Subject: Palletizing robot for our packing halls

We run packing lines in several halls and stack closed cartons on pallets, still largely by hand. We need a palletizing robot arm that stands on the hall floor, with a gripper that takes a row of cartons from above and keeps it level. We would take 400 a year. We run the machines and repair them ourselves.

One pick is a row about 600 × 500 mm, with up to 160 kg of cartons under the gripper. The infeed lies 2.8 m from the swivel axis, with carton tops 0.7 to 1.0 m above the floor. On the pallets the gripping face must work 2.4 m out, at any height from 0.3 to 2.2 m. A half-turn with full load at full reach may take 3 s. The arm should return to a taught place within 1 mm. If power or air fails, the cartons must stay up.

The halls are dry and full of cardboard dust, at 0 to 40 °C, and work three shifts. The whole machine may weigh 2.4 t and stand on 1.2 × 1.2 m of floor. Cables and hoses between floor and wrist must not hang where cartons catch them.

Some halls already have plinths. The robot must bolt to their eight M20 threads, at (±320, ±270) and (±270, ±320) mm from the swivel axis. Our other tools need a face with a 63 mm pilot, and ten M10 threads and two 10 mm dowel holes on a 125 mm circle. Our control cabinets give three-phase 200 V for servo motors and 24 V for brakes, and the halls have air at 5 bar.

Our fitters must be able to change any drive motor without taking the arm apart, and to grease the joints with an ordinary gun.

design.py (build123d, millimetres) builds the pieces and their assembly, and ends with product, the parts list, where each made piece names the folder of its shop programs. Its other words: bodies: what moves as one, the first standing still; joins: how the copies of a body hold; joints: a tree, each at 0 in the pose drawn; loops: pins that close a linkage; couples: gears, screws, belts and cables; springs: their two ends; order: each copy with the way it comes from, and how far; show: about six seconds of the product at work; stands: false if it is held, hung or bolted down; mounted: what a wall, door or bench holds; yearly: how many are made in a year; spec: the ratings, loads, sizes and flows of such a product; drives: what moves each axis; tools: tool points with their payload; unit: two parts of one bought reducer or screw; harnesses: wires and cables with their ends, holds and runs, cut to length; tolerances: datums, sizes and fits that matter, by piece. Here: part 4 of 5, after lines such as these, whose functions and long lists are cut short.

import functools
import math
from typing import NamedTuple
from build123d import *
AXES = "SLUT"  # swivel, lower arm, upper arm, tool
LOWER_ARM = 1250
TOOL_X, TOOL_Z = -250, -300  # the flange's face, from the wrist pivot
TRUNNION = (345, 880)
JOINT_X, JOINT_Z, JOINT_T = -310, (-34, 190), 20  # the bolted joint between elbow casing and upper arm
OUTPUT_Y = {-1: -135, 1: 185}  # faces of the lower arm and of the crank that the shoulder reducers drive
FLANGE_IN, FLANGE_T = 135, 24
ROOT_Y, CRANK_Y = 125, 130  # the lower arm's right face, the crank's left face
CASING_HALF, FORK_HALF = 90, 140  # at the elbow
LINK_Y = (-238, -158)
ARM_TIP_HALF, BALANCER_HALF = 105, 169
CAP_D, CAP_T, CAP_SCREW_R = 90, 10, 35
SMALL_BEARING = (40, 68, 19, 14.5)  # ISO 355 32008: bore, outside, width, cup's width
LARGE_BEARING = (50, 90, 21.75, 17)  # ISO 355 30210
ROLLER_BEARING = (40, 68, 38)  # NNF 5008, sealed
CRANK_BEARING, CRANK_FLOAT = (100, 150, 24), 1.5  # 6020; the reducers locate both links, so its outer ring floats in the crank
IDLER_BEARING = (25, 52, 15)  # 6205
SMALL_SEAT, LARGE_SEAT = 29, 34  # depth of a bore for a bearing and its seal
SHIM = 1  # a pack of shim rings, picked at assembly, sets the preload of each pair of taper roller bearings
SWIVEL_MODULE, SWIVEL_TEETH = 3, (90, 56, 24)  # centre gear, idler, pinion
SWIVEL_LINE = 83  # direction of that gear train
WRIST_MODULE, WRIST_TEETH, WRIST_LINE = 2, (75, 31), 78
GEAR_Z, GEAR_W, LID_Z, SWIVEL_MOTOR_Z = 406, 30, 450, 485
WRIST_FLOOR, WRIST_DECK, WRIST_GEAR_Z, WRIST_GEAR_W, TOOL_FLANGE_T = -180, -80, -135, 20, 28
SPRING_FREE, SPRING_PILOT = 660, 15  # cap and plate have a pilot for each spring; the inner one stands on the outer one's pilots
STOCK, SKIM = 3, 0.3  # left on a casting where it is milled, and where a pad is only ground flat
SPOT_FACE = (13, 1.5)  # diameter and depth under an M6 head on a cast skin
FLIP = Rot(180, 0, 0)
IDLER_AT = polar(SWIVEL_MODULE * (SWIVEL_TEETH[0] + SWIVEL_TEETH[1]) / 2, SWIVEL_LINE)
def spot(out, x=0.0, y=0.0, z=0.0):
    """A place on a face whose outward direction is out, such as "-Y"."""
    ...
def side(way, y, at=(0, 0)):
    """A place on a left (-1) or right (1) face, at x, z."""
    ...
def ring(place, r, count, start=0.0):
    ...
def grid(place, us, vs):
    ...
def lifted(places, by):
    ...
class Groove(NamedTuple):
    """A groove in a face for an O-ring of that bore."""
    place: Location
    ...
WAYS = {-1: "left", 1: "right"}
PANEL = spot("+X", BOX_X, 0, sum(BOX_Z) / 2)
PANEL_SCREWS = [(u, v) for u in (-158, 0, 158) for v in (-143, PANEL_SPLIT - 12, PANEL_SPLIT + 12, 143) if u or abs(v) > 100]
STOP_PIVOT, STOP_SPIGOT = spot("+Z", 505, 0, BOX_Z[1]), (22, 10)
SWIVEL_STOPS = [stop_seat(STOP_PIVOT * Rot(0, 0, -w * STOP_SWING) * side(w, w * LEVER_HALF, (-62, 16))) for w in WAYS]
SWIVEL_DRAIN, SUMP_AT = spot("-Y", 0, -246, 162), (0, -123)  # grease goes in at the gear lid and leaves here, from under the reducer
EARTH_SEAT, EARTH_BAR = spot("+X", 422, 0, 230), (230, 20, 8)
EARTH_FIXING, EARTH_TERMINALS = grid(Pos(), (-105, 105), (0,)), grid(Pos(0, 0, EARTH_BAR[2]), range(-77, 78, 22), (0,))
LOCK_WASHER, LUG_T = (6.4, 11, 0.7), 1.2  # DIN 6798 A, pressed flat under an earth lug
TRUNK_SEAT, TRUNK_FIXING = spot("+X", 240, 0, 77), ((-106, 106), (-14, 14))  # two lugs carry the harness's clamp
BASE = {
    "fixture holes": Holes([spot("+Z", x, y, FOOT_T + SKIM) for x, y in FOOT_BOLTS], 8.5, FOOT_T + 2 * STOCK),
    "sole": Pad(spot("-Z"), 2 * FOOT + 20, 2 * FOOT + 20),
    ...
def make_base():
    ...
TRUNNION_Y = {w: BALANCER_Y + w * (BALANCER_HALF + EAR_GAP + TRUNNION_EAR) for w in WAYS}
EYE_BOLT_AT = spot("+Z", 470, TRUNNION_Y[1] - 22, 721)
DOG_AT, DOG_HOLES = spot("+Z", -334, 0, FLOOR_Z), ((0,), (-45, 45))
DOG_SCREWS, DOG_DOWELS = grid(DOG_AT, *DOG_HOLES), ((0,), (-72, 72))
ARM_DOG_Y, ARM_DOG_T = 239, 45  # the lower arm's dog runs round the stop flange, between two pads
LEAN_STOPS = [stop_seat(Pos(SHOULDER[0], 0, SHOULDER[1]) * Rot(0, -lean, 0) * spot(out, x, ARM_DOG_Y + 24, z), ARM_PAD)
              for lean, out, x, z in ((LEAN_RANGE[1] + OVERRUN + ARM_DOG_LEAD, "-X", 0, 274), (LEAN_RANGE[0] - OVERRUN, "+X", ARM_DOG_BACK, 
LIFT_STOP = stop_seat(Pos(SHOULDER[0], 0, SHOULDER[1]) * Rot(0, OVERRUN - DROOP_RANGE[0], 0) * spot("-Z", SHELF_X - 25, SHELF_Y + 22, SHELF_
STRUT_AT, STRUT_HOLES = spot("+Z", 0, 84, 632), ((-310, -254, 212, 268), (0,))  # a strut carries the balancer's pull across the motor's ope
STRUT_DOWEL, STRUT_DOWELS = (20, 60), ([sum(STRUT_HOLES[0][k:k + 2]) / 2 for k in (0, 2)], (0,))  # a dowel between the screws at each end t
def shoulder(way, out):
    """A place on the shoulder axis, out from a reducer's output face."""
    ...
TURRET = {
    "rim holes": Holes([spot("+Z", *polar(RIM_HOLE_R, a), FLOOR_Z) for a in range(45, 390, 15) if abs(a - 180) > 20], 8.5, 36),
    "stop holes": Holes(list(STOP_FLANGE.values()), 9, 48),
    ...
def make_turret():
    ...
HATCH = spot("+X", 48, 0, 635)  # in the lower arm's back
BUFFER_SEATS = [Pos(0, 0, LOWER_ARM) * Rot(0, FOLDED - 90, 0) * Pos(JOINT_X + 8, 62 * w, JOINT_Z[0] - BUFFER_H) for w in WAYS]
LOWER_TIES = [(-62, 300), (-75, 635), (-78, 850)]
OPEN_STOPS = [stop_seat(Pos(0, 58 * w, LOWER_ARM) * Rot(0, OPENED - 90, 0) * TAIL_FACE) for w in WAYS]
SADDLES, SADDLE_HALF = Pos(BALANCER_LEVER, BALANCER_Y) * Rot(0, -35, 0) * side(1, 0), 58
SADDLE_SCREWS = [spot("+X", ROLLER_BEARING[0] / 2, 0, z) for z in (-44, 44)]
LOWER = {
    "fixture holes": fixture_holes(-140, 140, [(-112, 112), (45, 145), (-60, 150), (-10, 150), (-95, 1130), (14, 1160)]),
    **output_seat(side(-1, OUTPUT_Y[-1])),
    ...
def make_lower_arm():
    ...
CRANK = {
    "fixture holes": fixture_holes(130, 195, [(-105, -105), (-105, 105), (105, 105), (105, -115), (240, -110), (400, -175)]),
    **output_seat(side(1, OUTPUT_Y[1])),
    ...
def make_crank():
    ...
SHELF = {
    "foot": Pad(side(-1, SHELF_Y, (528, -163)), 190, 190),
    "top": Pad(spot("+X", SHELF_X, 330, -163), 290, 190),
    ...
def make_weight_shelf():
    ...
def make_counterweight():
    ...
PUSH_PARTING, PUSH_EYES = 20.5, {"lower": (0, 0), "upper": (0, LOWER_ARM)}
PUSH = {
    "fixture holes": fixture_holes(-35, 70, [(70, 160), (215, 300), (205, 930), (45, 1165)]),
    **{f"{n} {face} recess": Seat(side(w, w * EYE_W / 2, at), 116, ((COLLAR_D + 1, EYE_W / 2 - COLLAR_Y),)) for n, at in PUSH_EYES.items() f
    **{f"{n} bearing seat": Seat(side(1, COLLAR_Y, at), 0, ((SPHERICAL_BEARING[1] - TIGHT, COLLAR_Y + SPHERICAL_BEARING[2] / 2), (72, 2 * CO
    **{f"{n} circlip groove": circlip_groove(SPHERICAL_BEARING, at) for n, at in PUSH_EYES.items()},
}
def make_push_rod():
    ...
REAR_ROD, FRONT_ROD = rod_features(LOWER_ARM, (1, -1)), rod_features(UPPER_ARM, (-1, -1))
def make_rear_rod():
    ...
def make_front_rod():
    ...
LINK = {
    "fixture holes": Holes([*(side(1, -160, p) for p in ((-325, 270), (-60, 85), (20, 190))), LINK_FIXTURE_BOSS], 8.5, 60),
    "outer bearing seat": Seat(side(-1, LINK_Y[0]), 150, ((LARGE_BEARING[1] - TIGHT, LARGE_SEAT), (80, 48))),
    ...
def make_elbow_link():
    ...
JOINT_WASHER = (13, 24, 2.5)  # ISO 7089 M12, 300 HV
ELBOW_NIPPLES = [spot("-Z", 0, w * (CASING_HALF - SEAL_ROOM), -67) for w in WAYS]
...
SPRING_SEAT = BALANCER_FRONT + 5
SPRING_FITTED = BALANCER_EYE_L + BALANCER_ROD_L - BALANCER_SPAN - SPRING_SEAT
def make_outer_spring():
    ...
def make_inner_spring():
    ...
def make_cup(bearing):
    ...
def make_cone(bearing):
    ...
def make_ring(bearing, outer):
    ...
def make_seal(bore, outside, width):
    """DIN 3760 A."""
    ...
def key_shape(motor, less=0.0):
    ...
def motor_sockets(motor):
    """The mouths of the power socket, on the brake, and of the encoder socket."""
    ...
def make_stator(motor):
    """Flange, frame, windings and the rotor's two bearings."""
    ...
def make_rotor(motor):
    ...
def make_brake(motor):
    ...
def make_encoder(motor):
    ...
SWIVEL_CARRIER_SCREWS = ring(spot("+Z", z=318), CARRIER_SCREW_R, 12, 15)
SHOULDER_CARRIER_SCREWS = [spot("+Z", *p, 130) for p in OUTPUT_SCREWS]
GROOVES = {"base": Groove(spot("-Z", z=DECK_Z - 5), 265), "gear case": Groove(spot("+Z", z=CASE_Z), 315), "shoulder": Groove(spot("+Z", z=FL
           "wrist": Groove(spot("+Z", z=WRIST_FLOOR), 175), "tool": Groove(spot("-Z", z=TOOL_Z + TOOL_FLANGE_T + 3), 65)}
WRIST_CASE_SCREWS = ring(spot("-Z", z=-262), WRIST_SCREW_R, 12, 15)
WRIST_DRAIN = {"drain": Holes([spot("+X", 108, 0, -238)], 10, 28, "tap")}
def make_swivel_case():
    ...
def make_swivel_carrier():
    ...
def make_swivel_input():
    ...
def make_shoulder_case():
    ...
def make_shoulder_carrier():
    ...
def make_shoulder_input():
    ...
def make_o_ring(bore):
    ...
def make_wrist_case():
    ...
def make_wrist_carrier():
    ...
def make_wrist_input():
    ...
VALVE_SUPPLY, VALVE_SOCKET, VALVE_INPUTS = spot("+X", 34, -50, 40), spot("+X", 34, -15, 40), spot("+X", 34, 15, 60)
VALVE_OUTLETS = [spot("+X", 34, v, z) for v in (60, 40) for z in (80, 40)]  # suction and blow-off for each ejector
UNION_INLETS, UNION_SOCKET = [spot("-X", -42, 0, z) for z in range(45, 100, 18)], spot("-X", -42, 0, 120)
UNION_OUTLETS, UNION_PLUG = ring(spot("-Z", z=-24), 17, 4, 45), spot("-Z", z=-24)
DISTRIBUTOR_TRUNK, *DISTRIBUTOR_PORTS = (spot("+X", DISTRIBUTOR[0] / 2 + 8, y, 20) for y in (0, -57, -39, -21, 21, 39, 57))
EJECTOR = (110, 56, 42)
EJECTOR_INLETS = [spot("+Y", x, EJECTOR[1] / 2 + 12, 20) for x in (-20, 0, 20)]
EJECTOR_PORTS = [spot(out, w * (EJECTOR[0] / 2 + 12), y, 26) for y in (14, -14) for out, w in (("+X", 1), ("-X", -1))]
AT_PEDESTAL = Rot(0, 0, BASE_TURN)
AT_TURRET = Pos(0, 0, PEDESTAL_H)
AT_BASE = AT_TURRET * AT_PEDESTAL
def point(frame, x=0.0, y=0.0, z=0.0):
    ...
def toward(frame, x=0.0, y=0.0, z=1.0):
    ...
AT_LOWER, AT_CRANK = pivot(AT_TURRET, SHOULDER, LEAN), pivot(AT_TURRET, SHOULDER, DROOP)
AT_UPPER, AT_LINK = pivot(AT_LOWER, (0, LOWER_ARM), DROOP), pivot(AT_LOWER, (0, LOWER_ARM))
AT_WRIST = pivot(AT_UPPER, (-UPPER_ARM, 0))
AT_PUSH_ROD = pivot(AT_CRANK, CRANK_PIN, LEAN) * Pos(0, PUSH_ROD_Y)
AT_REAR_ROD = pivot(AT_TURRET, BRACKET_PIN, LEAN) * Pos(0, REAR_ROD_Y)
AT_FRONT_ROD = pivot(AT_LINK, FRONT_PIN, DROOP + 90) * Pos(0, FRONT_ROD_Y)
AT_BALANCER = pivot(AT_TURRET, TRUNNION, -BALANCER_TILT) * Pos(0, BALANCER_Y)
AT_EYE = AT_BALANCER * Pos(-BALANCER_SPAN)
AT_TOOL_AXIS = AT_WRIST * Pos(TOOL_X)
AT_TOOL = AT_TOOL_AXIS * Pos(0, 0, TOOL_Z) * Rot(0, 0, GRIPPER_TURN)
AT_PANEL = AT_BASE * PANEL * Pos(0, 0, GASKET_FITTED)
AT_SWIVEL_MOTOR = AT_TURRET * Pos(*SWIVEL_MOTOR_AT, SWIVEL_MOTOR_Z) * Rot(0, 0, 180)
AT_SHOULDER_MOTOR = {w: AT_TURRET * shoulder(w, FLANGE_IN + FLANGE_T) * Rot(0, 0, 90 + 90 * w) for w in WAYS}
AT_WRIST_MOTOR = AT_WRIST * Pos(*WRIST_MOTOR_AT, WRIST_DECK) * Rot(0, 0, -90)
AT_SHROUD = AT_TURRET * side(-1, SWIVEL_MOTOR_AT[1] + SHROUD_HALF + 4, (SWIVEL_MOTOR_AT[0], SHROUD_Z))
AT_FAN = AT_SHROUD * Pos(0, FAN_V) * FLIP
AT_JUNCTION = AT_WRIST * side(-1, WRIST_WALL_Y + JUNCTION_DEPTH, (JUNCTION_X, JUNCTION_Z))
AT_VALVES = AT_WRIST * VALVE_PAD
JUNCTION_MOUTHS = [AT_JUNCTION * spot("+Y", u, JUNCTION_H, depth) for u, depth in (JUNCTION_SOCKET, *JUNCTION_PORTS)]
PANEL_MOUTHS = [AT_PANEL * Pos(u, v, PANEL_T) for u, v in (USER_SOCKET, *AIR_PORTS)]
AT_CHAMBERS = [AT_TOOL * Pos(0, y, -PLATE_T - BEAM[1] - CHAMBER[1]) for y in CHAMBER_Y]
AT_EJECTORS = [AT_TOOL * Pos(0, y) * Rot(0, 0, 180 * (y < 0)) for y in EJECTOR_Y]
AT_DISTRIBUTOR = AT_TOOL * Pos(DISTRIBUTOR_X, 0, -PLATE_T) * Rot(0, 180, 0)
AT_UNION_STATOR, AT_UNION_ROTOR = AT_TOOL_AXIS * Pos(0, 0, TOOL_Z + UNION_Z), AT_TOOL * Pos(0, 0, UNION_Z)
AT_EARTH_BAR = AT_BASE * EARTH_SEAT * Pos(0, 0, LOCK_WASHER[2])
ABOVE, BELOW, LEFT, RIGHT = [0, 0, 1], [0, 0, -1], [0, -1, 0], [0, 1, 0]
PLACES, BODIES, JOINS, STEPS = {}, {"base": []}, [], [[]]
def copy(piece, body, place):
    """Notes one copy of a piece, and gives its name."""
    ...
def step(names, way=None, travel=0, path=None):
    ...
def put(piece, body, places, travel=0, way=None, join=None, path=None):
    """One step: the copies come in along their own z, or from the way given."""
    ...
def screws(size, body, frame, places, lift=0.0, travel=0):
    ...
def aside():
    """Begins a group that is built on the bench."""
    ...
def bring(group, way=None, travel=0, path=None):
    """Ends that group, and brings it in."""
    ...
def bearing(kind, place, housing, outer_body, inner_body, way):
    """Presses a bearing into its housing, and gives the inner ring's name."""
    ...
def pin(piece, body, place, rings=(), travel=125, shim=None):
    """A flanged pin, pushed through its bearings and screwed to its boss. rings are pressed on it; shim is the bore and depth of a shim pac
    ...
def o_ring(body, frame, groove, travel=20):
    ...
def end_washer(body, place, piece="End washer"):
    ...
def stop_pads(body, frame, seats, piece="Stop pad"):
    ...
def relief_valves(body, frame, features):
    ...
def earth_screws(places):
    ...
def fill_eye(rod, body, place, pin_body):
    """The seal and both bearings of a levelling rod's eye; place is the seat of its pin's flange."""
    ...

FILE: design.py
def close_eye(body, place, pin_body, rings, mouth):
    pin("Rod pin", pin_body, place, rings, 110)
    end_washer(pin_body, place * Pos(0, 0, -ROD_PIN_L - CLAMP_GAP) * FLIP)
    put("Shim 55", body, mouth * Pos(0, 0, -4), 25)
    put("Eye cover", body, mouth, 25)
    screws("M6x20", body, mouth, EYE_COVER.holes["screw holes"].places)
    put("Grease nipple", body, mouth * EYE_COVER.holes["nipple thread"].places[0], 15)


def fill_boss(housing, body, mouth, pin_body, large=False):
    """A taper roller bearing with its seal in front."""
    sizes, floor = (LARGE_BEARING, mouth * Pos(0, 0, -LARGE_SEAT)) if large else (SMALL_BEARING, mouth * Pos(0, 0, -SMALL_SEAT))
    inner = bearing("Large taper" if large else "Small taper", floor, housing, body, pin_body, toward(mouth))
    put("Seal 70" if large else "Seal 50", body, mouth * Pos(0, 0, -1) * FLIP, -30, join=(housing, "press"))
    return inner


def motor(name, size, body, place, pinion=None, clock=0.0):
    """A motor gets its key and pinion on the bench, and goes in on its pilot."""
    sizes, shaft = LARGE_MOTOR if size == "Large" else SMALL_MOTOR, place * Rot(0, 0, clock)
    o_ring(body, place, Groove(Pos(), sizes.o_ring))
    aside()
    unit = [copy(f"{size} {part}", body, place) for part in ("stator", "brake", "encoder")] + [copy(f"{size} rotor", f"{name} rotor", shaft)]
    step(unit)
    put(f"{size} key", f"{name} rotor", shaft, 20, toward(shaft, 1, 0, 0), (unit[-1], "press"))
    if pinion:
        put(pinion, f"{name} rotor", shaft * Pos(0, 0, -sizes.shaft_l), -90)
        end_washer(f"{name} rotor", shaft * Pos(0, 0, -sizes.shaft_l) * FLIP)
    bring(f"{name} motor", toward(place), 110)
    screws("M12x30" if size == "Large" else "M8x25", body, place, ring(Pos(), sizes.screw_r, 4, 45), 1.5 * sizes.screw)


def bulkheads(body, mouths, wall):
    """The user socket and the air unions in a panel."""
    put("User socket", body, mouths[0], 30)
    put("Socket nut", body, mouths[0] * Pos(0, 0, -wall) * FLIP, 25)
    put("Air union", body, mouths[1:], 30)
    put("Union nut", body, [m * Pos(0, 0, -wall) * FLIP for m in mouths[1:]], 25)


def fit_pedestal():
    level = AT_PEDESTAL * Pos(0, 0, PEDESTAL_FOOT.t)
    foot = put("Pedestal foot", "base", AT_PEDESTAL)
    post = put("Pedestal post", "base", level, 50, join=(foot, "weld"))
    put("Pedestal rib", "base", [level * Rot(0, 0, a) * side(-1, PEDESTAL_RIB.t / 2) for a in range(0, 360, 90)], 500, ABOVE, (post, "weld"))
    put("Pedestal leg", "base", [level * Rot(0, 0, a) * Pos(LEG_FOOT) * Rot(0, -LEG_LEAN, 0) for a in range(45, 360, 90)], 50, ABOVE, (foot, "weld"))
    top = put("Pedestal top", "base", level * Pos(0, 0, POST_H), 50, join=(post, "weld"))
    JOINS.extend([f"Pedestal {piece}-{k}", plate, "weld"] for k in range(1, 5) for piece, plate in (("rib", top), ("leg", top), ("rib", foot)))


def fit_swivel():
    base = put("Base", "base", AT_BASE, 100)
    put("Washer M20", "base", [AT_BASE * p for p in BASE["bolt holes"].places], 20)
    screws("M20x70", "base", AT_BASE, BASE["bolt holes"].places, 3)
    stop_pads("base", AT_BASE, SWIVEL_STOPS)
    put("Stop lever", "stop lever", AT_BASE * STOP_PIVOT * Pos(0, 0, 0.2), 50)
    put("Stop pivot", "base", AT_BASE * STOP_PIVOT, 50)
    screws("M12x60", "base", AT_BASE, [STOP_PIVOT], STOP_BUSH.outside[-1][1])
    put("Grease plug", "base", AT_BASE * SWIVEL_DRAIN, 20)
    put("Earth lock washer", "base", [AT_BASE * p for p in BASE["earth threads"].places], 10)
    put("Earth bar", "base", AT_EARTH_BAR, 130)
    screws("M6x20", "base", AT_EARTH_BAR, EARTH_FIXING, EARTH_BAR[2])
    earth_screws([AT_EARTH_BAR * p for p in EARTH_TERMINALS])
    put("Swivel sleeve", "base", AT_BASE, 80, join=(base, "press"))
    centre = AT_TURRET * Rot(0, 0, SWIVEL_LINE)
    o_ring("base", AT_BASE, GROOVES["base"], -20)
    step([copy("Swivel carrier", "base", AT_BASE), copy("Swivel case", "turret", AT_TURRET), copy("Swivel input", "swivel gear", centre)], ABOVE, 400)
    screws("M16x140", "base", AT_BASE, SWIVEL_CARRIER_SCREWS, -26)
    put("Turret", "turret", AT_TURRET, 330)
    screws("M12x90", "turret", AT_TURRET, TURRET["swivel screw holes"].places, -STOCK, 900)
    aside()
    dog = put("Swivel dog", "turret", AT_TURRET * DOG_AT)
    put("Dog pin", "turret", AT_TURRET * DOG_AT * SWIVEL_DOG_HOLES["pin hole"].places[0] * Pos(0, 0, -10), 20, join=(dog, "press"))
    bring("swivel dog", ABOVE, 30)
    screws("M16x55", "turret", AT_TURRET, DOG_SCREWS, SWIVEL_DOG.t)
    # both dowels share the stop's blow, so their holes are reamed through dog and turret together, once the screws are tight
    put("Dog dowel", "turret", grid(AT_TURRET * DOG_AT * Pos(0, 0, -25), *DOG_DOWELS), 55, join=("Turret-1", "press"))
    stop_pads("turret", AT_TURRET, [*LEAN_STOPS, LIFT_STOP], "Arm pad")
    put("Eye bolt", "turret", AT_TURRET * EYE_BOLT_AT, 35)
    o_ring("turret", AT_TURRET, GROOVES["gear case"])
    case = put("Gear case", "turret", AT_TURRET, path=[[0, 0, 435], [50, 0, 0], [0, 0, 400]])
    screws("M10x35", "turret", AT_TURRET, GEAR_CASE["screw seats"].places, -2)
    put("Swivel gear", "swivel gear", centre * Pos(0, 0, GEAR_Z), 170)
    screws("M8x45", "swivel gear", centre * Pos(0, 0, GEAR_Z), SWIVEL_GEAR.holes["screw holes"].places)
    idler = AT_TURRET * Pos(*IDLER_AT, GEAR_Z) * Rot(0, 0, SWIVEL_LINE + 180 / SWIVEL_TEETH[1])
    put("Idler shaft", "turret", idler, 80, join=(case, "press"))
    aside()
    gear = put("Idler gear", "idler", idler)
    for z in (IDLER_BEARING[2], 0):
        bearing("Idler bearing", idler * Pos(0, 0, z), gear, "idler", "turret", BELOW)
    bring("idler", ABOVE, 80)
    put("Idler spacer", "turret", idler, 40)
    for piece, at in zip(("Lid dowel", "Lid diamond pin"), LID_DOWELS):
        put(piece, "turret", AT_TURRET * Pos(*at, LID_Z - 10) * Rot(0, 0, SWIVEL_LINE + 90), 25, join=(case, "press"))
    lid = put("Gear lid", "turret", AT_TURRET, path=[[0, 0, 310], [50, 0, 0], [0, 0, 400]])
    screws("M8x35", "turret", AT_TURRET, LID["screw holes"].places)
    put("Seal 90", "turret", AT_TURRET * spot("-Z", z=LID_TOP - 1), -110, join=(lid, "press"))
    put("Grease plug", "turret", [AT_TURRET * p for p in LID["grease ports"].places], 20)
    motor("swivel", "Large", "turret", AT_SWIVEL_MOTOR, "Swivel pinion", SWIVEL_LINE)
    put("Turret strut", "turret", AT_TURRET * STRUT_AT, 120)
    screws("M16x60", "turret", AT_TURRET, TURRET["strut threads"].places, STRUT[1])
    # the dowels' holes are reamed through strut and turret together, once the screws are tight
    put("Strut dowel", "turret", grid(AT_TURRET * STRUT_AT * Pos(0, 0, -STRUT_DOWEL[1] / 2), *STRUT_DOWELS), 70, join=("Turret-1", "press"))
    put("Cable bracket", "turret", AT_TURRET * BRACKET_AT, 30)
    screws("M8x20", "turret", AT_TURRET, BRACKET_SCREWS, CABLE_BRACKET.t)
    aside()
    put("Motor shroud", "turret", AT_SHROUD)
    step([copy("Fan frame", "turret", AT_FAN), copy("Fan rotor", "fan", AT_FAN)], RIGHT, 30)
    put("Fan guard", "turret", AT_FAN * Pos(0, 0, 38), 20)
    screws("M4x50", "turret", AT_FAN, grid(Pos(), FAN_HOLES, FAN_HOLES), 40)
    put("Nut M4", "turret", grid(AT_FAN * Pos(0, 0, -SHROUD.t) * FLIP, FAN_HOLES, FAN_HOLES), 15)
    bring("shroud", RIGHT, 220)
    for pair in (SHROUD_SCREWS[:2], SHROUD_SCREWS[2:]):
        screws("M6x12", "turret", AT_TURRET, pair, SHROUD.t)


def fit_shoulder():
    aside()
    arm = put("Lower arm", "lower arm", AT_LOWER)
    put("Buffer", "lower arm", [AT_LOWER * p for p in BUFFER_SEATS], 30)
    screws("M10x20", "lower arm", AT_LOWER, BUFFER_SEATS, BUFFER.bore[0][1])
    stop_pads("lower arm", AT_LOWER, OPEN_STOPS)
    rings = [copy(f"Crank bearing {name} ring", body, AT_CRANK * side(1, CRANK_Y)) for name, body in (("outer", "crank"), ("inner", "lower arm"))]
    step(rings, RIGHT, 40)
    JOINS.append([rings[1], arm, "press"])
    put("Crank", "crank", AT_CRANK, 60, RIGHT)
    bring("lower arm and crank", ABOVE, 520)
    for w, link, frame in ((-1, "lower arm", AT_LOWER), (1, "crank", AT_CRANK)):
        case, output, flange = AT_TURRET * shoulder(w, 0), frame * side(w, OUTPUT_Y[w]), AT_TURRET * shoulder(w, FLANGE_IN)
        step([copy("Shoulder case", "turret", case), copy("Shoulder carrier", link, output), copy("Shoulder input", f"{link} rotor", case * Rot(0, 0, 90 + 90 * w))], toward(case), 170)
        screws("M16x140", link, output, SHOULDER_CARRIER_SCREWS, -19)
        o_ring("turret", case, GROOVES["shoulder"])
        put("Motor flange", "turret", flange, 40)
        screws("M12x65", "turret", flange, FLANGE_SCREWS, -12)  # tightened last, once the case has found the other reducer's axis in its play
        put("Grease plug", "turret", [flange * p for p in MOTOR_FLANGE["grease ports"].places], 20)
        motor(link, "Large", "turret", AT_SHOULDER_MOTOR[w])
    dog = AT_LOWER * side(-1, ARM_DOG_Y + ARM_DOG_T)
    put("Arm dog", "lower arm", dog, -60)
    screws("M16x70", "lower arm", AT_LOWER, LOWER["dog threads"].places, ARM_DOG_T)

def fit_balancer():
    axis, cap = AT_BALANCER * spot("+X", SPRING_SEAT), AT_BALANCER * spot("-X", BALANCER_FRONT)
    saddles, plate = AT_LOWER * SADDLES, axis * Pos(0, 0, SPRING_FITTED)
    aside()
    head = put("Balancer eye", "balancer rod", AT_EYE)
    inner = bearing("Roller bearing", AT_EYE * side(1, -ROLLER_BEARING[2] / 2), head, "balancer rod", "lower arm", RIGHT)
    put("Circlip 68", "balancer rod", AT_EYE * BALANCER_EYE["circlip groove"].place, 20)
    put("Grease nipple", "balancer rod", AT_EYE * BALANCER_EYE["nipple thread"].places[0], 15)
    bar = put("Balancer pin", "lower arm", saddles, -100, join=(inner, "press"))
    put("Balancer sleeve", "lower arm", saddles, 50, join=(bar, "press"))
    put("Balancer rod", "balancer rod", AT_EYE * spot("+X", BALANCER_EYE_L), 50)
    aside()
    lid = put("Balancer cap", "balancer", cap)
    put("Guide bush", "balancer", axis, 80, join=(lid, "press"))
    put("Rod wiper", "balancer", axis * Pos(0, 0, -BUSH_L) * FLIP, 20, join=(lid, "press"))
    put("Vent filter", "balancer", [cap * p for p in CAP_VENTS], 15)
    bring("balancer cap", toward(axis), 620)
    put("Inner spring", "balancer", axis * Pos(0, 0, SPRING_PILOT), 620)
    put("Outer spring", "balancer", axis, 620)
    put("Spring plate", "balancer rod", plate, 70)
    put("Washer M20", "balancer rod", plate * Pos(0, 0, SPRING_PLATE_T), 20)
    put("Draw screw", "balancer rod", plate * Pos(0, 0, SPRING_PLATE_T + 3), 160)
    put("Guide ring", "balancer rod", plate * SPRING_PLATE.holes["ring groove"].place, 30)
    case = put("Balancer case", "balancer", AT_BALANCER, 650, toward(axis))
    screws("M16x55", "balancer", cap, CAP_HOLES, -2)
    for w in WAYS:
        fill_boss(case, "balancer", AT_BALANCER * side(w, w * BALANCER_HALF), "turret")
    relief_valves("balancer", AT_BALANCER, BALANCER_CASE)
    bring("balancer", path=[toward(AT_LOWER, 60, 0, 0), toward(axis, z=760)])
    for w in WAYS:
        seat = AT_TURRET * side(w, TRUNNION_Y[w], TRUNNION)
        pin("Trunnion pin", "turret", seat, travel=90, shim=(SMALL_BEARING[0], TRUNNION_BEARING))
        put("Grease plug", "turret", seat * TRUNNION_PIN.holes["end thread"].places[0], 20)
    screws("M12x55", "lower arm", saddles, SADDLE_SCREWS, -SADDLE_SINK)
    put("Balancer cover", "balancer", AT_BALANCER * spot("+X", BALANCER_END), 20)
    screws("M6x16", "balancer", AT_BALANCER, END_COVER_SCREWS, END_COVER_T - SPOT_FACE[1])


def fit_elbow():
    aside()
    casing = put("Elbow casing", "upper arm", AT_UPPER)
    for w in WAYS:
        fill_boss(casing, "upper arm", AT_UPPER * side(w, w * CASING_HALF), "lower arm", True)
    put("Grease nipple", "upper arm", [AT_UPPER * p for p in ELBOW_NIPPLES], 15)
    put("Grease plug", "upper arm", [AT_UPPER * p for p in CASING_PLUGS], 15)
    screws("M6x8", "upper arm", AT_UPPER, CASING_DRESS)
    first, second = lifted(CASING["dowel holes"].places, -10)
    for piece, place in (("Joint dowel", first), ("Joint diamond pin", Plane(second.position, first.position - second.position, (-1, 0, 0)).location)):
        put(piece, "upper arm", AT_UPPER * place, 20, join=(casing, "press"))
    bring("elbow casing", toward(AT_LOWER), 400)
    seats = {w: AT_LOWER * side(w, w * FORK_HALF, (0, LOWER_ARM)) for w in WAYS}
    shaft = pin("Link shaft", "lower arm", seats[-1], travel=220, shim=(LARGE_BEARING[0], ELBOW_BEARING))
    pin("Elbow pin", "lower arm", seats[1], shim=(LARGE_BEARING[0], ELBOW_BEARING))
    screws("M16x110", "lower arm", seats[1], [ELBOW_TIE], -ELBOW_TIE_SINK)
    aside()
    rod = put("Push rod", "push rod", AT_PUSH_ROD)
    rings = []
    for (name, at), body in zip(PUSH_EYES.items(), ("crank", "upper arm")):
        rings.append(bearing("Spherical bearing", AT_PUSH_ROD * side(1, 0, at), rod, "push rod", body, RIGHT))
        put("Circlip 80", "push rod", AT_PUSH_ROD * PUSH[f"{name} circlip groove"].place, 20)
        for w in WAYS:
            put("Thrust collar", body, AT_PUSH_ROD * side(w, 0, at), 20)  # the room behind it is packed with grease
    bring("push rod", toward(AT_CRANK, 1, 0, 0.3), 170)
    for inner, body, frame in zip(rings, ("crank", "upper arm"), (AT_CRANK, AT_UPPER)):
        seat = frame * CRANK["fork bore"].place
        pin("Fork pin", body, seat, [inner])
        put("Fork sleeve", body, seat * FLIP, 50)
        put("End screw", body, seat * FLIP * FORK_SLEEVE.holes["screw hole"].place, 35)
    aside()
    link = put("Elbow link", "elbow link", AT_LINK)
    rings = [fill_boss(link, "elbow link", AT_LINK * side(1, LINK_Y[1]), "lower arm", True), bearing("Large taper", seats[-1] * Pos(0, 0, LINK_CUPS[1]), link, "elbow link", "lower arm", LEFT)]
    JOINS.extend([r, shaft, "press"] for r in rings)
    relief_valves("elbow link", AT_LINK, LINK)
    bring("elbow link", LEFT, 100)
    put("Shim 40", "lower arm", seats[-1] * Pos(0, 0, LINK_SHAFT_L), 30)
    end_washer("lower arm", seats[-1] * Pos(0, 0, LINK_SHAFT_L + SHIM), "Link washer")
    put("Link cover", "elbow link", AT_LINK * side(-1, LINK_Y[0]), 20)
    screws("M6x20", "elbow link", AT_LINK * side(-1, LINK_Y[0]), LINK_COVER.holes["screw holes"].places)
    put("Grease nipple", "elbow link", AT_LINK * side(-1, LINK_Y[0]) * LINK_COVER.holes["nipple thread"].places[0], 15)


def fit_wrist():
    aside()
    arm = put("Upper arm", "upper arm", AT_UPPER)
    for name in WAYS.values():
        fill_boss(arm, "upper arm", AT_UPPER * UPPER[f"{name} bearing seat"].place, "wrist")
    relief_valves("upper arm", AT_UPPER, UPPER)
    screws("M6x8", "upper arm", AT_UPPER, UPPER_DRESS, -SPOT_FACE[1])
    bring("upper arm", toward(AT_UPPER, -1, 0, 0), 40)
    seats = lifted([p * FLIP for p in UPPER["joint holes"].places], JOINT_T)
    put("Washer M12", "upper arm", [AT_UPPER * p for p in seats], 15)
    screws("M12x45", "upper arm", AT_UPPER, seats, JOINT_WASHER[2])
    centre = AT_TOOL_AXIS * Rot(0, 0, WRIST_LINE)
    housing = put("Wrist housing", "wrist", AT_WRIST, 250, toward(AT_UPPER, -1, 0, 0))
    for w in WAYS:
        pin("Stub pin", "wrist", AT_WRIST * side(w, w * WRIST_HALF), travel=90, shim=(SMALL_BEARING[0], STUB_BEARING))
        put("Grease plug", "wrist", AT_WRIST * side(w, w * (WRIST_HALF + CAP_T)), 20)
    put("Seal 60", "wrist", AT_TOOL_AXIS * spot("-Z", z=WRIST_DECK - 9), 110, join=(housing, "press"))
    aside()
    step([copy("Wrist case", "wrist", AT_TOOL_AXIS), copy("Wrist carrier", "tool", AT_TOOL * Pos(0, 0, -TOOL_Z)), copy("Wrist input", "wrist gear", centre)])
    put("Wrist gear", "wrist gear", centre * Pos(0, 0, WRIST_GEAR_Z), 30)
    screws("M6x30", "wrist gear", centre * Pos(0, 0, WRIST_GEAR_Z), WRIST_GEAR.holes["screw holes"].places)
    o_ring("wrist", AT_TOOL_AXIS, GROOVES["wrist"])
    bring("wrist reducer", BELOW, 100)
    screws("M8x100", "wrist", AT_TOOL_AXIS, WRIST_CASE_SCREWS)
    o_ring("tool", AT_TOOL_AXIS, GROOVES["tool"])
    aside()
    put("Wrist sleeve", "tool", AT_TOOL, 30, join=(put("Tool flange", "tool", AT_TOOL), "press"))
    bring("tool flange", BELOW, 240)
    screws("M8x35", "tool", AT_TOOL, TOOL_FLANGE.holes["screw seats"].places, -10)
    put("Grease plug", "wrist", [AT_WRIST * p for p in WRIST_PORTS], 20)
    put("Grease plug", "wrist", AT_WRIST * WRIST_INLET, 20)
    put("Grease plug", "wrist", AT_TOOL_AXIS * WRIST_DRAIN["drain"].places[0], 20)
    motor("wrist", "Small", "wrist", AT_WRIST_MOTOR, "Wrist pinion", WRIST_LINE + 90)
    aside()
    put("Junction box", "wrist", AT_JUNCTION)
    bulkheads("wrist", JUNCTION_MOUTHS, JUNCTION_BOX.t)
    bring("junction box", RIGHT, 40)
    screws("M6x12", "wrist", AT_WRIST, JUNCTION_SCREWS, JUNCTION_BOX.t)
    put("Valve terminal", "wrist", AT_VALVES, 20)
    screws("M6x16", "wrist", AT_VALVES, VALVE_SCREWS, 6)


def fit_rods():
    ends = {"rear rod": [(AT_TURRET * TURRET["bracket bore"].place, "turret"), (AT_LINK * LINK["rear pin bore"].place, "elbow link")],
            "front rod": [(AT_LINK * LINK["front pin bore"].place, "elbow link"), (AT_WRIST * WRIST["horn face"].place, "wrist")]}
    for body, features, frame, way in (("rear rod", REAR_ROD, AT_REAR_ROD, ABOVE), ("front rod", FRONT_ROD, AT_FRONT_ROD, LEFT)):
        aside()
        rod = put(body.capitalize(), body, frame)
        rings = [fill_eye(rod, body, *end) for end in ends[body]]
        relief_valves(body, frame, features)
        bring(body, way, 150)
        for end, pair, name in zip(ends[body], rings, ("first", "second")):
            close_eye(body, *end, pair, frame * features[f"{name} bearing seat"].place)
    put("Weight shelf", "crank", AT_CRANK, 60, RIGHT)
    screws("M16x55", "crank", AT_CRANK, SHELF["foot screw seats"].places, -17)
    put("Counterweight", "crank", AT_CRANK, 60, toward(AT_CRANK, 1, 0, 0))
    screws("M16x60", "crank", AT_CRANK, SHELF["weight screw seats"].places, -2)


def clamp(piece, body, place, plate=0, way_out=()):
    """Two jaws, bolted together round the harness, through a plate of that thickness."""
    heads, nuts = lifted(JAW_HOLES["screw holes"].places, plate), [Rot(0, 0, 180) * p for p in JAW_HOLES["screw holes"].places]
    for name, places, travel in ((piece, [Pos()], 20), (piece, [Rot(0, 0, 180)], 20), ("Jaw washer", heads, -20), ("Screw M6x80", lifted(heads, JAW_WASHER[2]), -85),
                                 ("Jaw washer", nuts, 20), ("Nut M6", lifted(nuts, JAW_WASHER[2]), 18)):
        put(name, body, [place * p for p in places], path=[toward(place, 0, travel, 0), *way_out])


def fit_covers():
    clamp("Turret jaw", "turret", AT_TURRET * TURRET_CLAMP_AT, CABLE_BRACKET.t, [[0, 0, 90], [750, 0, 0]])
    aside()
    clamp("Base jaw", "base", AT_BASE * TRUNK_SEAT)
    bring("base clamp", toward(AT_PANEL), 320)
    put("Jaw washer", "base", [AT_BASE * p for p in lifted(BASE["clamp threads"].places, CLAMP_T)], 35)
    screws("M6x30", "base", AT_BASE, BASE["clamp threads"].places, CLAMP_T + JAW_WASHER[2])
    put("Gasket", "base", AT_BASE * PANEL, 20)
    aside()
    put("Connector plate", "base", AT_PANEL)
    for name, (at, *_) in HEAVY_SOCKETS.items():
        put(f"{name} socket", "base", AT_PANEL * Pos(*at, PANEL_T), 30)
    screws("M4x8", "base", AT_PANEL, CONNECTOR_THREADS["socket threads"].places, 4)
    bulkheads("base", PANEL_MOUTHS, PANEL_T)
    earth_screws([AT_PANEL * PLATE_EARTH])
    bring("connector plate", toward(AT_PANEL), 60)
    aside()
    put("Battery cover", "base", AT_PANEL)
    back = AT_PANEL * Pos(*BOARD_AT) * Rot(0, 180, 0)
    put("Standoff", "base", grid(back, *BOARD_HOLES), 15)
    put("Battery board", "base", back * Pos(0, 0, 10), 20)
    screws("M3x6", "base", back, grid(Pos(), *BOARD_HOLES), 10 + BOARD_T)
    bring("battery cover", toward(AT_PANEL), 60)
    put("Panel screw", "base", [AT_PANEL * Pos(*p, PANEL_T) for p in PANEL_SCREWS], 25)
    for piece, body, frame, hatch, features in (("Arm cover", "lower arm", AT_LOWER, HATCH, LOWER), ("Casing cover", "upper arm", AT_UPPER, SIDE_HATCH, CASING)):
        put(piece, body, frame * hatch, 20)
        screws("M6x12", body, frame, features["hatch threads"].places, ARM_COVER.t)


def fit_gripper():
    plate = AT_TOOL * Pos(0, 0, -PLATE_T)
    for piece, place in zip(("Tool dowel", "Tool diamond pin"), lifted(TOOL_DOWELS, -8)):
        put(piece, "tool", AT_TOOL * place, 20, join=("Tool flange-1", "press"))
    aside()
    put("Gripper plate", "tool", plate)
    put("Ejector", "tool", AT_EJECTORS, 15)
    screws("M4x50", "tool", plate, GRIPPER_HOLES["ejector threads"].places, EJECTOR[2])
    put("Grommet", "tool", plate, 20)
    put("Sensor distributor", "tool", AT_DISTRIBUTOR, 15)
    screws("M4x35", "tool", plate, GRIPPER_HOLES["distributor threads"].places, DISTRIBUTOR[2])
    bring("gripper plate", BELOW, 120)
    screws("M10x25", "tool", AT_TOOL, TOOL_THREADS, PLATE_T)
    aside()
    put("Gripper beam", "tool", [plate * Pos(x, 0, -BEAM[1] / 2) for x in BEAM_X])
    for k, x in enumerate(BEAM_X, 1):
        put("Nut bar", "tool", plate * Pos(x, 0, -BEAM[2]), BEAM[3] + 10, toward(plate, 0, 1, 0), (f"Gripper beam-{k}", "glue"))
    for k, place in enumerate(AT_CHAMBERS):
        aside()
        facing = place * Rot(0, 0, 180 * (k % 2))
        chamber = put("Vacuum chamber", "tool", facing)
        put("Carton sensor", "tool", facing * CHAMBER_HOLES["sensor thread"].places[0], 50)
        for turn in (0, 180):
            put("Chamber cap", "tool", place * Rot(0, 0, turn) * spot("+X", CHAMBER[2] / 2), 20, join=(chamber, "glue"))
        put("Vacuum fitting", "tool", [place * p for p in CHAMBER_HOLES["vacuum ports"].places], 20)
        put("Flow valve", "tool", [place * p for p in CHAMBER_HOLES["suction holes"].places], 15)
        put("Foam pad", "tool", facing * FLIP, 20, join=(chamber, "glue"))
        bring(f"chamber {k + 1}", BELOW, 40)
        screws("M8x16", "tool", place, CHAMBER_HOLES["threads"].places, BEAM[2], 100)
    bring("gripper frame", BELOW, 40)
    for k, w in enumerate(WAYS):
        put("Screw M10x30", "tool", [plate * p for p in GRIPPER_HOLES["bolt holes"].places[k::2]], path=[[0, 0, 35], toward(plate, 0, 200 * w, 0)])
    put("Union pin", "wrist", AT_WRIST * UNION_PIN * Pos(0, 0, -11), 20, join=("Wrist housing-1", "press"))
    step([copy("Union stator", "wrist", AT_UNION_STATOR), copy("Union rotor", "tool", AT_UNION_ROTOR)], path=[[0, 0, 60], [-90, 20, 0], [0, 0, 500]])
    screws("M4x10", "tool", AT_UNION_ROTOR, UNION_SCREWS[:1])
    screws("M4x10", "tool", AT_UNION_ROTOR, UNION_SCREWS[1:])


for fit in (fit_pedestal, fit_swivel, fit_shoulder, fit_balancer, fit_elbow, fit_wrist, fit_rods, fit_covers, fit_gripper):
    fit()


# ======================================================================== Wiring and hoses
# The controller stands in a cabinet of its own, and every rail ends at the base's connector plate:
#   Power socket-1    three servo amplifiers, 3 x 200 V: S, L and U 42 A at rated torque
#   Auxiliary socket-1  the amplifier of T, 3 x 200 V 11 A; four brake outputs, 24 V 1 A; fan, 200 V 0.2 A
#   Earth bar-1       joins the leading earth contacts on both sockets' frames to base, connector plate, motors and fan, one wire to a screw
#   Encoder socket-1  encoder supply, 5 V 0.5 A, four serial pairs and their screens; the battery board adds 3.6 V for the turn counters, and earths the screens
#   User socket-2     23 cores and earth to the wrist, 24 V 2 A, for the valves, two vacuum switches and four carton sensors; six air lines, 5 bar
# The cabinet fuses each rail, and each amplifier guards its motor against overload.
# The stop circuit in the cabinet drops the amplifiers' contactors and the brake outputs, and the springs shut the brakes.
def end(on, by, place, **more):
    return {"on": on, "by": by, "at": point(place), "out": toward(place), "row": toward(place, 1, 0, 0), **more}


def lug(on, place, out):
    return {"on": on, "by": "ring M6", "at": point(place, z=LOCK_WASHER[2]), "out": out, "row": toward(place)}


def hold(frame, at, along, **more):
    return {"at": point(frame, *at), "along": toward(frame, *along), **more}


def behind(mouth, depth=18):
    return mouth * Pos(0, 0, -depth) * FLIP


def hose(start, to, d=8, colour="black"):
    return {"kind": f"{colour} PU hose", "d": d, "from": start, "to": to}


def covered(cover, *runs):
    return [{"via": via, "cover": cover} for via in runs]


MOTORS = dict(zip(AXES, (("Large", 1, AT_SWIVEL_MOTOR), ("Large", 2, AT_SHOULDER_MOTOR[-1]), ("Large", 3, AT_SHOULDER_MOTOR[1]), ("Small", 1, AT_WRIST_MOTOR))))
# each motor's breakout, the bow of its leads, and the lengths of the power and the encoder lead; the large motors have angled plugs
MOTOR_LEADS = {"S": ("right", point(AT_TURRET, -110, 520, 690), 340, 405), "L": ("left", point(AT_TURRET, -275, -410, 675), 215, 305),
               "U": ("right", point(AT_TURRET, -260, 465, 670), 245, 325), "T": ("wrist", point(AT_WRIST, -410, 20, 20), 380, 410)}
CORE_COLOURS = "white brown green yellow grey pink blue red black violet orange turquoise white-green".split()
USER_NETS = [*(f"USER_{pin}" for pin in range(1, 24)), "PE"]
BRANCH_R, TONGUE = 21, 25  # from a tie bar's middle to the bundle's, and to the tie
HOSE_LENGTHS = [(275, 245), (295, 225), (280, 205), (300, 250), (290, 230), (315, 210)]  # from the breakouts to the unions, in the base and at the wrist
LINES_R = 7.5  # from a face to the middle of an ejector's bundle
# section, amps, plug, and its contacts for U, V, W, earth and the brake
MOTOR_PLUGS = {"Large": (16, 42, "M40 6", ("U", "V", "W", "PE", "+", "-")), "Small": (2.5, 11, "M23 6", ("1", "2", "6", "PE", "4", "5"))}
EARTHED = ["power", "S motor", "L motor", "U motor", "plate", "auxiliary", "T motor", "fan"]
SIGNALS = ["VACUUM_1", *(f"CARTON_{k}" for k in range(1, 5)), "VACUUM_2"]  # on the distributor's sockets

def arm_harness():
    ends = {"power": end("Connector plate-1", "heavy-duty 10", behind(PLACES["Power socket"][0], 14), drawn="Power socket-1", amps=70),
            "auxiliary": end("Connector plate-1", "heavy-duty 16", behind(PLACES["Auxiliary socket"][0], 14), drawn="Auxiliary socket-1", amps=16),
            "user in": end("Connector plate-1", "M23 24", behind(PANEL_MOUTHS[0]), drawn="User socket-2"),
            "user out": end("Junction box-1", "M23 24", behind(JUNCTION_MOUTHS[0]), drawn="User socket-1", fitted_in_place=True),
            "plate": lug("Connector plate-1", AT_PANEL * PLATE_EARTH, toward(AT_BASE, 0, 1, 0)),
            **{f"{name} earth": lug("Earth bar-1", AT_EARTH_BAR * p, BELOW) for name, p in zip(EARTHED, EARTH_TERMINALS)},
            "fan": end("Fan frame-1", "lead", AT_FAN * spot("-X", -80, 0, 19))}
    holds = {"box": hold(AT_BASE * TRUNK_SEAT, (0, 0, 80), BELOW),
             "base clamp": hold(AT_BASE * TRUNK_SEAT, (0, 0, CLAMP_T / 2), BELOW, by="Base jaw-2"),
             "turret clamp": hold(AT_TURRET * TURRET_CLAMP_AT, (0, 0, CLAMP_T / 2), ABOVE, by="Turret jaw-2"),
             "turret tie": hold(AT_TURRET, TURRET_TIES[0], (-1, 0, 0), tie="Cable bracket-1"),
             "turret": hold(AT_TURRET * Pos(-40), TURRET_TIES[0], (-1, 0, 0)),
             "shoulder tie": hold(AT_TURRET, TURRET_TIES[1], ABOVE, tie="Cable bracket-1"),
             "left": hold(AT_TURRET, (-235, -330, 635), (-0.3, -1, 0.3)), "right": hold(AT_TURRET, (-200, 380, 615), (0, 1, 0.3)),
             **{f"lower tie {k}": hold(AT_LOWER, (x + BRANCH_R, 0, z + TONGUE), ABOVE, tie="Lower arm-1") for k, (x, z) in enumerate(LOWER_TIES, 1)},
             "casing tie": hold(AT_UPPER, (CASING_TIE[0] + TONGUE, 0, CASING_TIE[1] + BRANCH_R), (-1, 0, 0), tie="Elbow casing-1"),
             "upper tie": hold(AT_UPPER, (UPPER_TIE[0] - TONGUE, 0, UPPER_TIE[1] + BRANCH_R), (-1, 0, 0), tie="Upper arm-1"),
             "wrist tie": hold(AT_WRIST, (WRIST_TIE[0] - TONGUE, -55, WRIST_TIE[1] + BRANCH_R), (-1, 0, 0), tie="Wrist housing-1"),
             "wrist": hold(AT_WRIST, (-185, -55, WRIST_TIE[1] + BRANCH_R + 4), (-1, 0, 0.2))}
    runs = [*covered("braid", ["base clamp", 740, point(AT_BASE, 90, 0, 45), point(AT_BASE, 0, 0, 130), point(AT_TURRET, 0, 0, 300), "turret clamp"]),
            *covered("sleeve", ["power", 250, "box"], ["box", 70, "base clamp"], ["turret clamp", 180, "turret tie", 40, "turret"], ["turret", 130, "shoulder tie"],
                     ["turret", 385, point(AT_TURRET, -235, -70, 585), point(AT_TURRET, -215, -250, 615), "left"],
                     ["turret", 480, point(AT_TURRET, -228, 15, 590), point(AT_TURRET, -215, 100, 555), point(AT_TURRET, -198, 300, 595), "right"], ["right", 200, "fan"],
                     ["shoulder tie", 548, point(AT_LOWER, -25, 5, 0), "lower tie 1", 340, "lower tie 2", 220, "lower tie 3"],
                     ["lower tie 3", 670, point(AT_LOWER, -25, 0, 1080), point(AT_UPPER, -110, 0, 40), "casing tie", 1035, "upper tie"],
                     ["upper tie", 320, point(AT_WRIST, 10, 0, 10), "wrist tie", 40.3, "wrist"]),
            *([f"{name} earth", 230, "box"] for name in EARTHED), ["plate", 285, "box"], *covered("sleeve", ["auxiliary", 270, "box"], ["user in", 240, "box"], ["wrist", 190, "user out"])]
    wires = [[f"FAN_{k}", f"auxiliary.{14 + k}", f"fan.{k}", "0.75 mm2 flex black", 0.2] for k in (1, 2)]
    wires += [["PE", f"{name} earth.1", f"{name}.{pin}", f"{section} mm2 flex green-yellow"] for name, pin, section in (("power", "PE", 16), ("plate", 1, 16), ("auxiliary", "PE", 2.5), ("fan", 3, 0.75))]
    # The trunk lies loose and greased in its braid for 740 between the two clamps, and twists by 240 degrees a metre: its hoses bear 250, its cables 430 and its wires 600.
    cables = [{"kind": "4x0.2 robot cable", "d": 4.6, "from": "user in", "to": "user out",
               "cores": [[USER_NETS[pin - 1], str(pin), str(pin), "green-yellow" if USER_NETS[pin - 1] == "PE" else colour, 0.2] for pin, colour in enumerate(CORE_COLOURS[:4], first)]} for first in range(1, len(USER_NETS), 4)]
    for k, (axis, (size, number, frame)) in enumerate(MOTORS.items()):
        sizes, (section, amps, plug, pins) = LARGE_MOTOR if size == "Large" else SMALL_MOTOR, MOTOR_PLUGS[size]
        power, encoder = (frame * mouth for mouth in motor_sockets(sizes))
        marked = f"sleeve marked {axis}"
        angled = {"S": {"exit": [-1, 0, 0], "row": ABOVE}, "T": {}}.get(axis, {"exit": toward(frame, z=-1)})
        ends |= {f"{axis} motor": end(f"{size} brake-{number}", plug, power, keyed=marked, **angled), f"{axis} encoder": end(f"{size} encoder-{number}", "M17 7", encoder, keyed=marked),
                 f"{axis} board": {"board": "Battery board-1", "ref": f"J{k + 2}", "keyed": marked}}
        lines = [*((f"{axis}_{phase}", f"{section} mm2 PTFE flex {colour}", amps) for phase, colour in zip("UVW", ("red", "white", "black"))), ("PE", f"{section} mm2 PTFE flex green-yellow", 0),
                 (f"{axis}_BRAKE", "0.75 mm2 flex blue", 1), ("BRAKE_0V", "0.75 mm2 flex grey", 1)]
        sources = [*(f"power.{3 * k + n}" if size == "Large" else f"auxiliary.{8 + n}" for n in (1, 2, 3)), f"{axis} motor earth.1", f"auxiliary.{2 * k + 1}", f"auxiliary.{2 * k + 2}"]
        wires += [[net, source, f"{axis} motor.{pin}", *wire] for source, pin, (net, *wire) in zip(sources, pins, lines)]
        nets = ("+5V", "GND", f"{axis}_A", f"{axis}_B", "VBAT", "GND", "SCREEN")
        cables.append({"kind": "3x2x0.2 screened robot cable", "d": 4.6, "from": f"{axis} board", "to": f"{axis} encoder",
                       "cores": [[net, str(pin), str(pin), colour, 0.13] for pin, (net, colour) in enumerate(zip(nets, [*CORE_COLOURS[:6], "screen"]), 1)]})
        branch, bow, power_length, encoder_length = MOTOR_LEADS[axis]
        runs += [[f"{axis} board", 330, point(AT_BASE, 445, 75 - 50 * k, 185), "box"], *covered("sleeve", [branch, power_length, bow, f"{axis} motor"]), [branch, encoder_length, bow, f"{axis} encoder"]]
    for k, (below, above) in enumerate(HOSE_LENGTHS, 1):
        ends |= {f"air in {k}": end(f"Air union-{k + len(AIR_PORTS)}", "fitting", behind(PANEL_MOUTHS[k])), f"air out {k}": end(f"Air union-{k}", "fitting", behind(JUNCTION_MOUTHS[k]))}
        cables.append(hose(f"air in {k}", f"air out {k}"))
        runs += [[f"air in {k}", below, "box"], ["wrist", above, f"air out {k}"]]
    return {"name": "Arm", "after": "@wrist motor", "ends": ends, "holds": holds, "runs": runs, "wires": wires, "cables": cables}


def jumper(name, first, second, via, cable, **more):
    return {"name": name, "ends": {"a": first, "b": second}, "runs": [["a", *via, "b"]], "cables": [cable], **more}


def sensor_lead(start, to, signal):
    """Pinned to IEC 61076-2-104."""
    return {"kind": "3x0.14 cable", "d": 3.5, "from": start, "to": to, "cores": [[net, pin, pin, colour, 0.03] for net, pin, colour in (("+24V", "1", "brown"), ("0V", "3", "blue"), (signal, "4", "black"))]}


def sensor_socket(signal):
    return end("Sensor distributor-1", "M8 3", AT_DISTRIBUTOR * DISTRIBUTOR_PORTS[SIGNALS.index(signal)], keyed=f"sleeve marked {signal}")


def gripper_hoses():
    """Air, blow-off and the sensors' signals pass the rotary union; below it they turn with the flange. Each ejector draws on both ends of two chambers.

    Without 24 V its suction valve stays open; without air its non-return valve keeps the vacuum. Only a pulse of blow-off air lets the load go.
    The vacuum switches prove only the suction, as the flow valves of open cells shut. So the controller lifts once they see 0.4 bar (0.6 where seams between cartons open cells)
    and every sensor over the row sees its carton, and stops the arm if a switch or a sensor drops out.
    """
    trunk = {"kind": "8x0.14 cable", "d": 4.9, "from": "a", "to": "b",
             "cores": [[net, str(pin), str(pin), CORE_COLOURS[pin - 1], 0.2] for net, pin in zip((*SIGNALS, "+24V", "0V"), (1, 2, 3, 4, 6, 8, 5, 7))]}
    before_frame = "Screw M10x25-1"
    yield jumper("Upper signal lead", end("Valve terminal-1", "M12 8", AT_VALVES * VALVE_INPUTS), end("Union stator-1", "M12 8", AT_UNION_STATOR * UNION_SOCKET), [240], trunk)
    yield jumper("Lower signal lead", end("Union rotor-1", "M12 8", AT_UNION_ROTOR * UNION_PLUG), end("Sensor distributor-1", "M12 8", AT_DISTRIBUTOR * DISTRIBUTOR_TRUNK),
                 [290, point(AT_TOOL, 0, 0, 0), point(AT_TOOL, 10, 0, -65)], trunk, after=before_frame)
    for k, (outlet, inlet, length) in enumerate(zip(VALVE_OUTLETS, UNION_INLETS, (325, 280, 315, 270)), 1):
        yield jumper(f"Union hose {k}", end("Valve terminal-1", "fitting", AT_VALVES * outlet), end("Union stator-1", "fitting", AT_UNION_STATOR * inlet), [length], hose("a", "b", 6, "blue"))
    for k, sensor in enumerate(PLACES["Carton sensor"], 1):
        yield jumper(f"Sensor lead {k}", end(f"Carton sensor-{k}", "lead", sensor * Pos(0, 0, 14)), sensor_socket(f"CARTON_{k}"), [170 if k % 2 else 230], sensor_lead("a", "b", f"CARTON_{k}"), after=before_frame)
    for k, (way, ejector) in enumerate(zip(WAYS, AT_EJECTORS), 1):
        outlets = [AT_UNION_ROTOR * p for p in UNION_OUTLETS if way * p.position.Y > 0]
        ends = {"switch socket": sensor_socket(f"VACUUM_{k}")}
        runs = [*covered("ties", ["under", 400, *(point(AT_TOOL, 0, y * way, z) for y, z in ((290, -70), (385, -25), (350, 22))), "lower"]), ["switch socket", 130, "under"]]
        for line, outlet in zip(("air", "blow-off"), outlets):
            ends[f"{line} union"] = end("Union rotor-1", "fitting", outlet, keyed=f"sleeve marked {line} {k}")
            runs.append([f"{line} union", 385, point(outlet, z=215), "under"])
        for line, by, inlet in zip(("air", "blow-off", "switch"), ("fitting", "fitting", "M8 3"), EJECTOR_INLETS):
            ends[f"{line} ejector"] = end(f"Ejector-{k}", by, ejector * inlet, keyed=f"sleeve marked {line} {k}")
            runs.append(["lower", 80 if line == "switch" else 105, f"{line} ejector"])
        holds = {"under": hold(AT_TOOL, (0, 150 * way, -50), (0, way, 0)), "lower": hold(AT_TOOL, (0, way * (PLATE_TONGUE[1] - 14), LINES_R), (0, -way, 0), tie="Gripper plate-1")}
        cables = [*(hose(f"{line} union", f"{line} ejector", 6, "blue") for line in ("air", "blow-off")), sensor_lead("switch socket", "switch ejector", f"VACUUM_{k}")]
        yield {"name": f"Ejector {k}", "after": before_frame, "ends": ends, "holds": holds, "runs": runs, "cables": cables}
        for port, (n, fitting), length in zip(EJECTOR_PORTS, list(enumerate(PLACES["Vacuum fitting"], 1))[::-way], (280, 280, 305, 305)):
            yield jumper(f"Vacuum hose {n}", end(f"Ejector-{k}", "fitting", ejector * port), end(f"Vacuum fitting-{n}", "fitting", fitting * Pos(0, 0, 22)), [length, point(fitting, z=100)], hose("a", "b", 12, "white"))


ENCODER_NETS = ["+5V", "GND", *(f"{axis}_{line}" for axis in AXES for line in "AB"), "SCREEN"]
HARNESSES = [
    arm_harness(),
    {"name": "Encoder lead", "after": "Battery board-1", "runs": [["socket", 185, point(AT_BASE, 445, -12, 195), "board"]],
     "ends": {"socket": end("Connector plate-1", "heavy-duty 11", behind(PLACES["Encoder socket"][0], 14), drawn="Encoder socket-1", amps=16), "board": {"board": "Battery board-1", "ref": "J1"}},
     "cables": [{"kind": "5x2x0.25 screened cable", "d": 5.7, "from": "socket", "to": "board",
                 "cores": [[net, str(pin), str(pin), colour, 0.5 if pin < 3 else 0.05] for pin, (net, colour) in enumerate(zip(ENCODER_NETS, [*CORE_COLOURS[:10], "screen"]), 1)]}]},
    # five coils, 0 V, 24 V for the sensors, and their six signals
    jumper("Valve lead", end("User socket-1", "M23 24", JUNCTION_MOUTHS[0] * Pos(0, 0, 18)), end("Valve terminal-1", "M12 17", AT_VALVES * VALVE_SOCKET), [380, point(AT_WRIST, -290, -60, 310), point(AT_WRIST, -440, -10, 210)],
           {"kind": "13x0.14 cable", "d": 6.3, "from": "a", "to": "b", "cores": [[f"USER_{pin}", str(pin), str(pin), colour, 0.2] for pin, colour in enumerate(CORE_COLOURS, 1)]}),
    jumper("Valve air", end("Air union-1", "fitting", JUNCTION_MOUTHS[1] * Pos(0, 0, 18)), end("Valve terminal-1", "fitting", AT_VALVES * VALVE_SUPPLY), [270, point(AT_WRIST, -360, -60, 265), point(AT_WRIST, -450, -50, 240)], hose("a", "b")),
    *gripper_hoses(),
]


def copies(piece, shape):
    return [place * shape for place in PLACES[piece]]


if __name__ == "__main__":
    assembly = Compound(children=[
        *copies("Base", make_base()),  # Base
        *copies("Turret", make_turret()),  # Turret
        *copies("Lower arm", make_lower_arm()),  # Lower arm
        *copies("Crank", make_crank()),  # Crank
        *copies("Weight shelf", make_weight_shelf()),  # Weight shelf
        *copies("Push rod", make_push_rod()),  # Push rod
        *copies("Elbow casing", make_elbow_casing()),  # Elbow casing
        *copies("Balancer case", make_balancer_case()),  # Balancer case
        *copies("Balancer cap", make_balancer_cap()),  # Balancer cap
        *copies("Balancer eye", make_balancer_eye()),  # Balancer eye
        *copies("Counterweight", make_counterweight()),  # Counterweight
        *copies("Motor flange", make_motor_flange()),  # Motor flange
        *copies("Gear case", make_gear_case()),  # Gear case
        *copies("Gear lid", make_gear_lid()),  # Gear lid
        *copies("Upper arm", make_upper_arm()),  # Upper arm
        *copies("Wrist housing", make_wrist_housing()),  # Wrist housing
        *copies("Elbow link", make_elbow_link()),  # Elbow link
        *copies("Rear rod", make_rear_rod()),  # Rear rod
        *copies("Front rod", make_front_rod()),  # Front rod
        *copies("Rod pin", make_rod_pin()),  # Rod pin
        *copies("Stub pin", make_stub_pin()),  # Stub pin
        *copies("Trunnion pin", make_trunnion_pin()),  # Trunnion pin
        *copies("Fork pin", make_fork_pin()),  # Fork pin
        *copies("Elbow pin", make_elbow_pin()),  # Elbow pin
        *copies("Link shaft", make_link_shaft()),  # Link shaft
        *copies("Fork sleeve", make_fork_sleeve()),  # Fork sleeve
        *copies("Stop pivot", make_stop_pivot()),  # Stop pivot
        *copies("Eye cover", make_eye_cover()),  # Eye cover
        *copies("Link cover", make_link_cover()),  # Link cover
        *copies("Connector plate", make_connector_plate()),  # Connector plate
        *copies("Battery cover", make_battery_cover()),  # Battery cover
        *copies("Arm cover", make_arm_cover()),  # Arm cover
        *copies("Casing cover", make_casing_cover()),  # Casing cover
        *copies("Balancer cover", make_balancer_cover()),  # Balancer cover
        *copies("Swivel dog", make_swivel_dog()),  # Swivel dog
        *copies("Stop lever", make_stop_lever()),  # Stop lever
        *copies("Arm dog", make_arm_dog()),  # Arm dog
        *copies("Turret strut", make_turret_strut()),  # Turret strut
        *copies("Balancer sleeve", make_balancer_sleeve()),  # Balancer sleeve
        *copies("Nut bar", make_nut_bar()),  # Nut bar
        *copies("Pedestal foot", make_pedestal_foot()),  # Pedestal foot
        *copies("Pedestal top", make_pedestal_top()),  # Pedestal top
        *copies("Pedestal post", make_pedestal_post()),  # Pedestal post
        *copies("Pedestal rib", make_pedestal_rib()),  # Pedestal rib
        *copies("Pedestal leg", make_pedestal_leg()),  # Pedestal leg
        *copies("End washer", make_end_washer()),  # End washer
        *copies("Link washer", make_link_washer()),  # Link washer
        *copies("Idler shaft", make_idler_shaft()),  # Idler shaft
        *copies("Idler spacer", make_idler_spacer()),  # Idler spacer
        *copies("Balancer pin", make_balancer_pin()),  # Balancer pin
        *copies("Spring plate", make_spring_plate()),  # Spring plate
        *copies("Swivel sleeve", make_swivel_sleeve()),  # Swivel sleeve
        *copies("Wrist sleeve", make_wrist_sleeve()),  # Wrist sleeve
        *copies("Outer spring", make_outer_spring()),  # Outer spring
        *copies("Inner spring", make_inner_spring()),  # Inner spring
        *copies("Swivel gear", make_swivel_gear()),  # Swivel gear
        *copies("Idler gear", make_idler_gear()),  # Idler gear
        *copies("Swivel pinion", make_swivel_pinion()),  # Swivel pinion
        *copies("Wrist gear", make_wrist_gear()),  # Wrist gear
        *copies("Wrist pinion", make_wrist_pinion()),  # Wrist pinion
        *copies("Balancer rod", make_balancer_rod()),  # Balancer rod
        *copies("Tool flange", make_tool_flange()),  # Tool flange
        *copies("Cable bracket", make_cable_bracket()),  # Cable bracket
        *copies("Guide bush", make_guide_bush()),  # Guide bush
        *copies("Motor shroud", make_motor_shroud()),  # Motor shroud
        *copies("Junction box", make_junction_box()),  # Junction box
        *copies("Gasket", make_gasket()),  # Gasket
        *copies("Foam pad", make_foam_pad()),  # Foam pad
        *copies("Battery board", make_battery_board()),  # Battery board
        *copies("Gripper plate", make_gripper_plate()),  # Gripper plate
        *copies("Chamber cap", make_chamber_cap()),  # Chamber cap
        *copies("Gripper beam", make_gripper_beam()),  # Gripper beam
        *copies("Vacuum chamber", make_vacuum_chamber()),  # Vacuum chamber
        *copies("Large stator", make_stator(LARGE_MOTOR)),  # Large stator
        *copies("Large rotor", make_rotor(LARGE_MOTOR)),  # Large rotor
        *copies("Large brake", make_brake(LARGE_MOTOR)),  # Large brake
        *copies("Large encoder", make_encoder(LARGE_MOTOR)),  # Large encoder
        *copies("Large key", key_shape(LARGE_MOTOR)),  # Large key
        *copies("Small stator", make_stator(SMALL_MOTOR)),  # Small stator
        *copies("Small rotor", make_rotor(SMALL_MOTOR)),  # Small rotor
        *copies("Small brake", make_brake(SMALL_MOTOR)),  # Small brake
        *copies("Small encoder", make_encoder(SMALL_MOTOR)),  # Small encoder
        *copies("Small key", key_shape(SMALL_MOTOR)),  # Small key
        *copies("Swivel case", make_swivel_case()),  # Swivel case
        *copies("Swivel carrier", make_swivel_carrier()),  # Swivel carrier
        *copies("Swivel input", make_swivel_input()),  # Swivel input
        *copies("Shoulder case", make_shoulder_case()),  # Shoulder case
        *copies("Shoulder carrier", make_shoulder_carrier()),  # Shoulder carrier
        *copies("Shoulder input", make_shoulder_input()),  # Shoulder input
        *copies("Wrist case", make_wrist_case()),  # Wrist case
        *copies("Wrist carrier", make_wrist_carrier()),  # Wrist carrier
        *copies("Wrist input", make_wrist_input()),  # Wrist input
        *copies("Small taper outer ring", make_cup(SMALL_BEARING)),  # Small taper outer ring
        *copies("Small taper inner ring", make_cone(SMALL_BEARING)),  # Small taper inner ring
        *copies("Large taper outer ring", make_cup(LARGE_BEARING)),  # Large taper outer ring
        *copies("Large taper inner ring", make_cone(LARGE_BEARING)),  # Large taper inner ring
        *copies("Roller bearing outer ring", make_ring(ROLLER_BEARING, True)),  # Roller bearing outer ring
        *copies("Roller bearing inner ring", make_ring(ROLLER_BEARING, False)),  # Roller bearing inner ring
        *copies("Crank bearing outer ring", make_ring(CRANK_BEARING, True)),  # Crank bearing outer ring
        *copies("Crank bearing inner ring", make_ring(CRANK_BEARING, False)),  # Crank bearing inner ring
        *copies("Idler bearing outer ring", make_ring(IDLER_BEARING, True)),  # Idler bearing outer ring
        *copies("Idler bearing inner ring", make_ring(IDLER_BEARING, False)),  # Idler bearing inner ring
        *copies("Seal 45", make_seal(45, 62, 8)),  # Seal 45
        *copies("Seal 50", make_seal(50, 68, 8)),  # Seal 50
        *copies("Seal 60", make_seal(60, 80, 8)),  # Seal 60
        *copies("Seal 70", make_seal(70, 90, 10)),  # Seal 70
        *copies("Seal 90", make_seal(90, 110, 12)),  # Seal 90
        *copies("O-ring 65", make_o_ring(65)),  # O-ring 65
        *copies("O-ring 115", make_o_ring(115)),  # O-ring 115
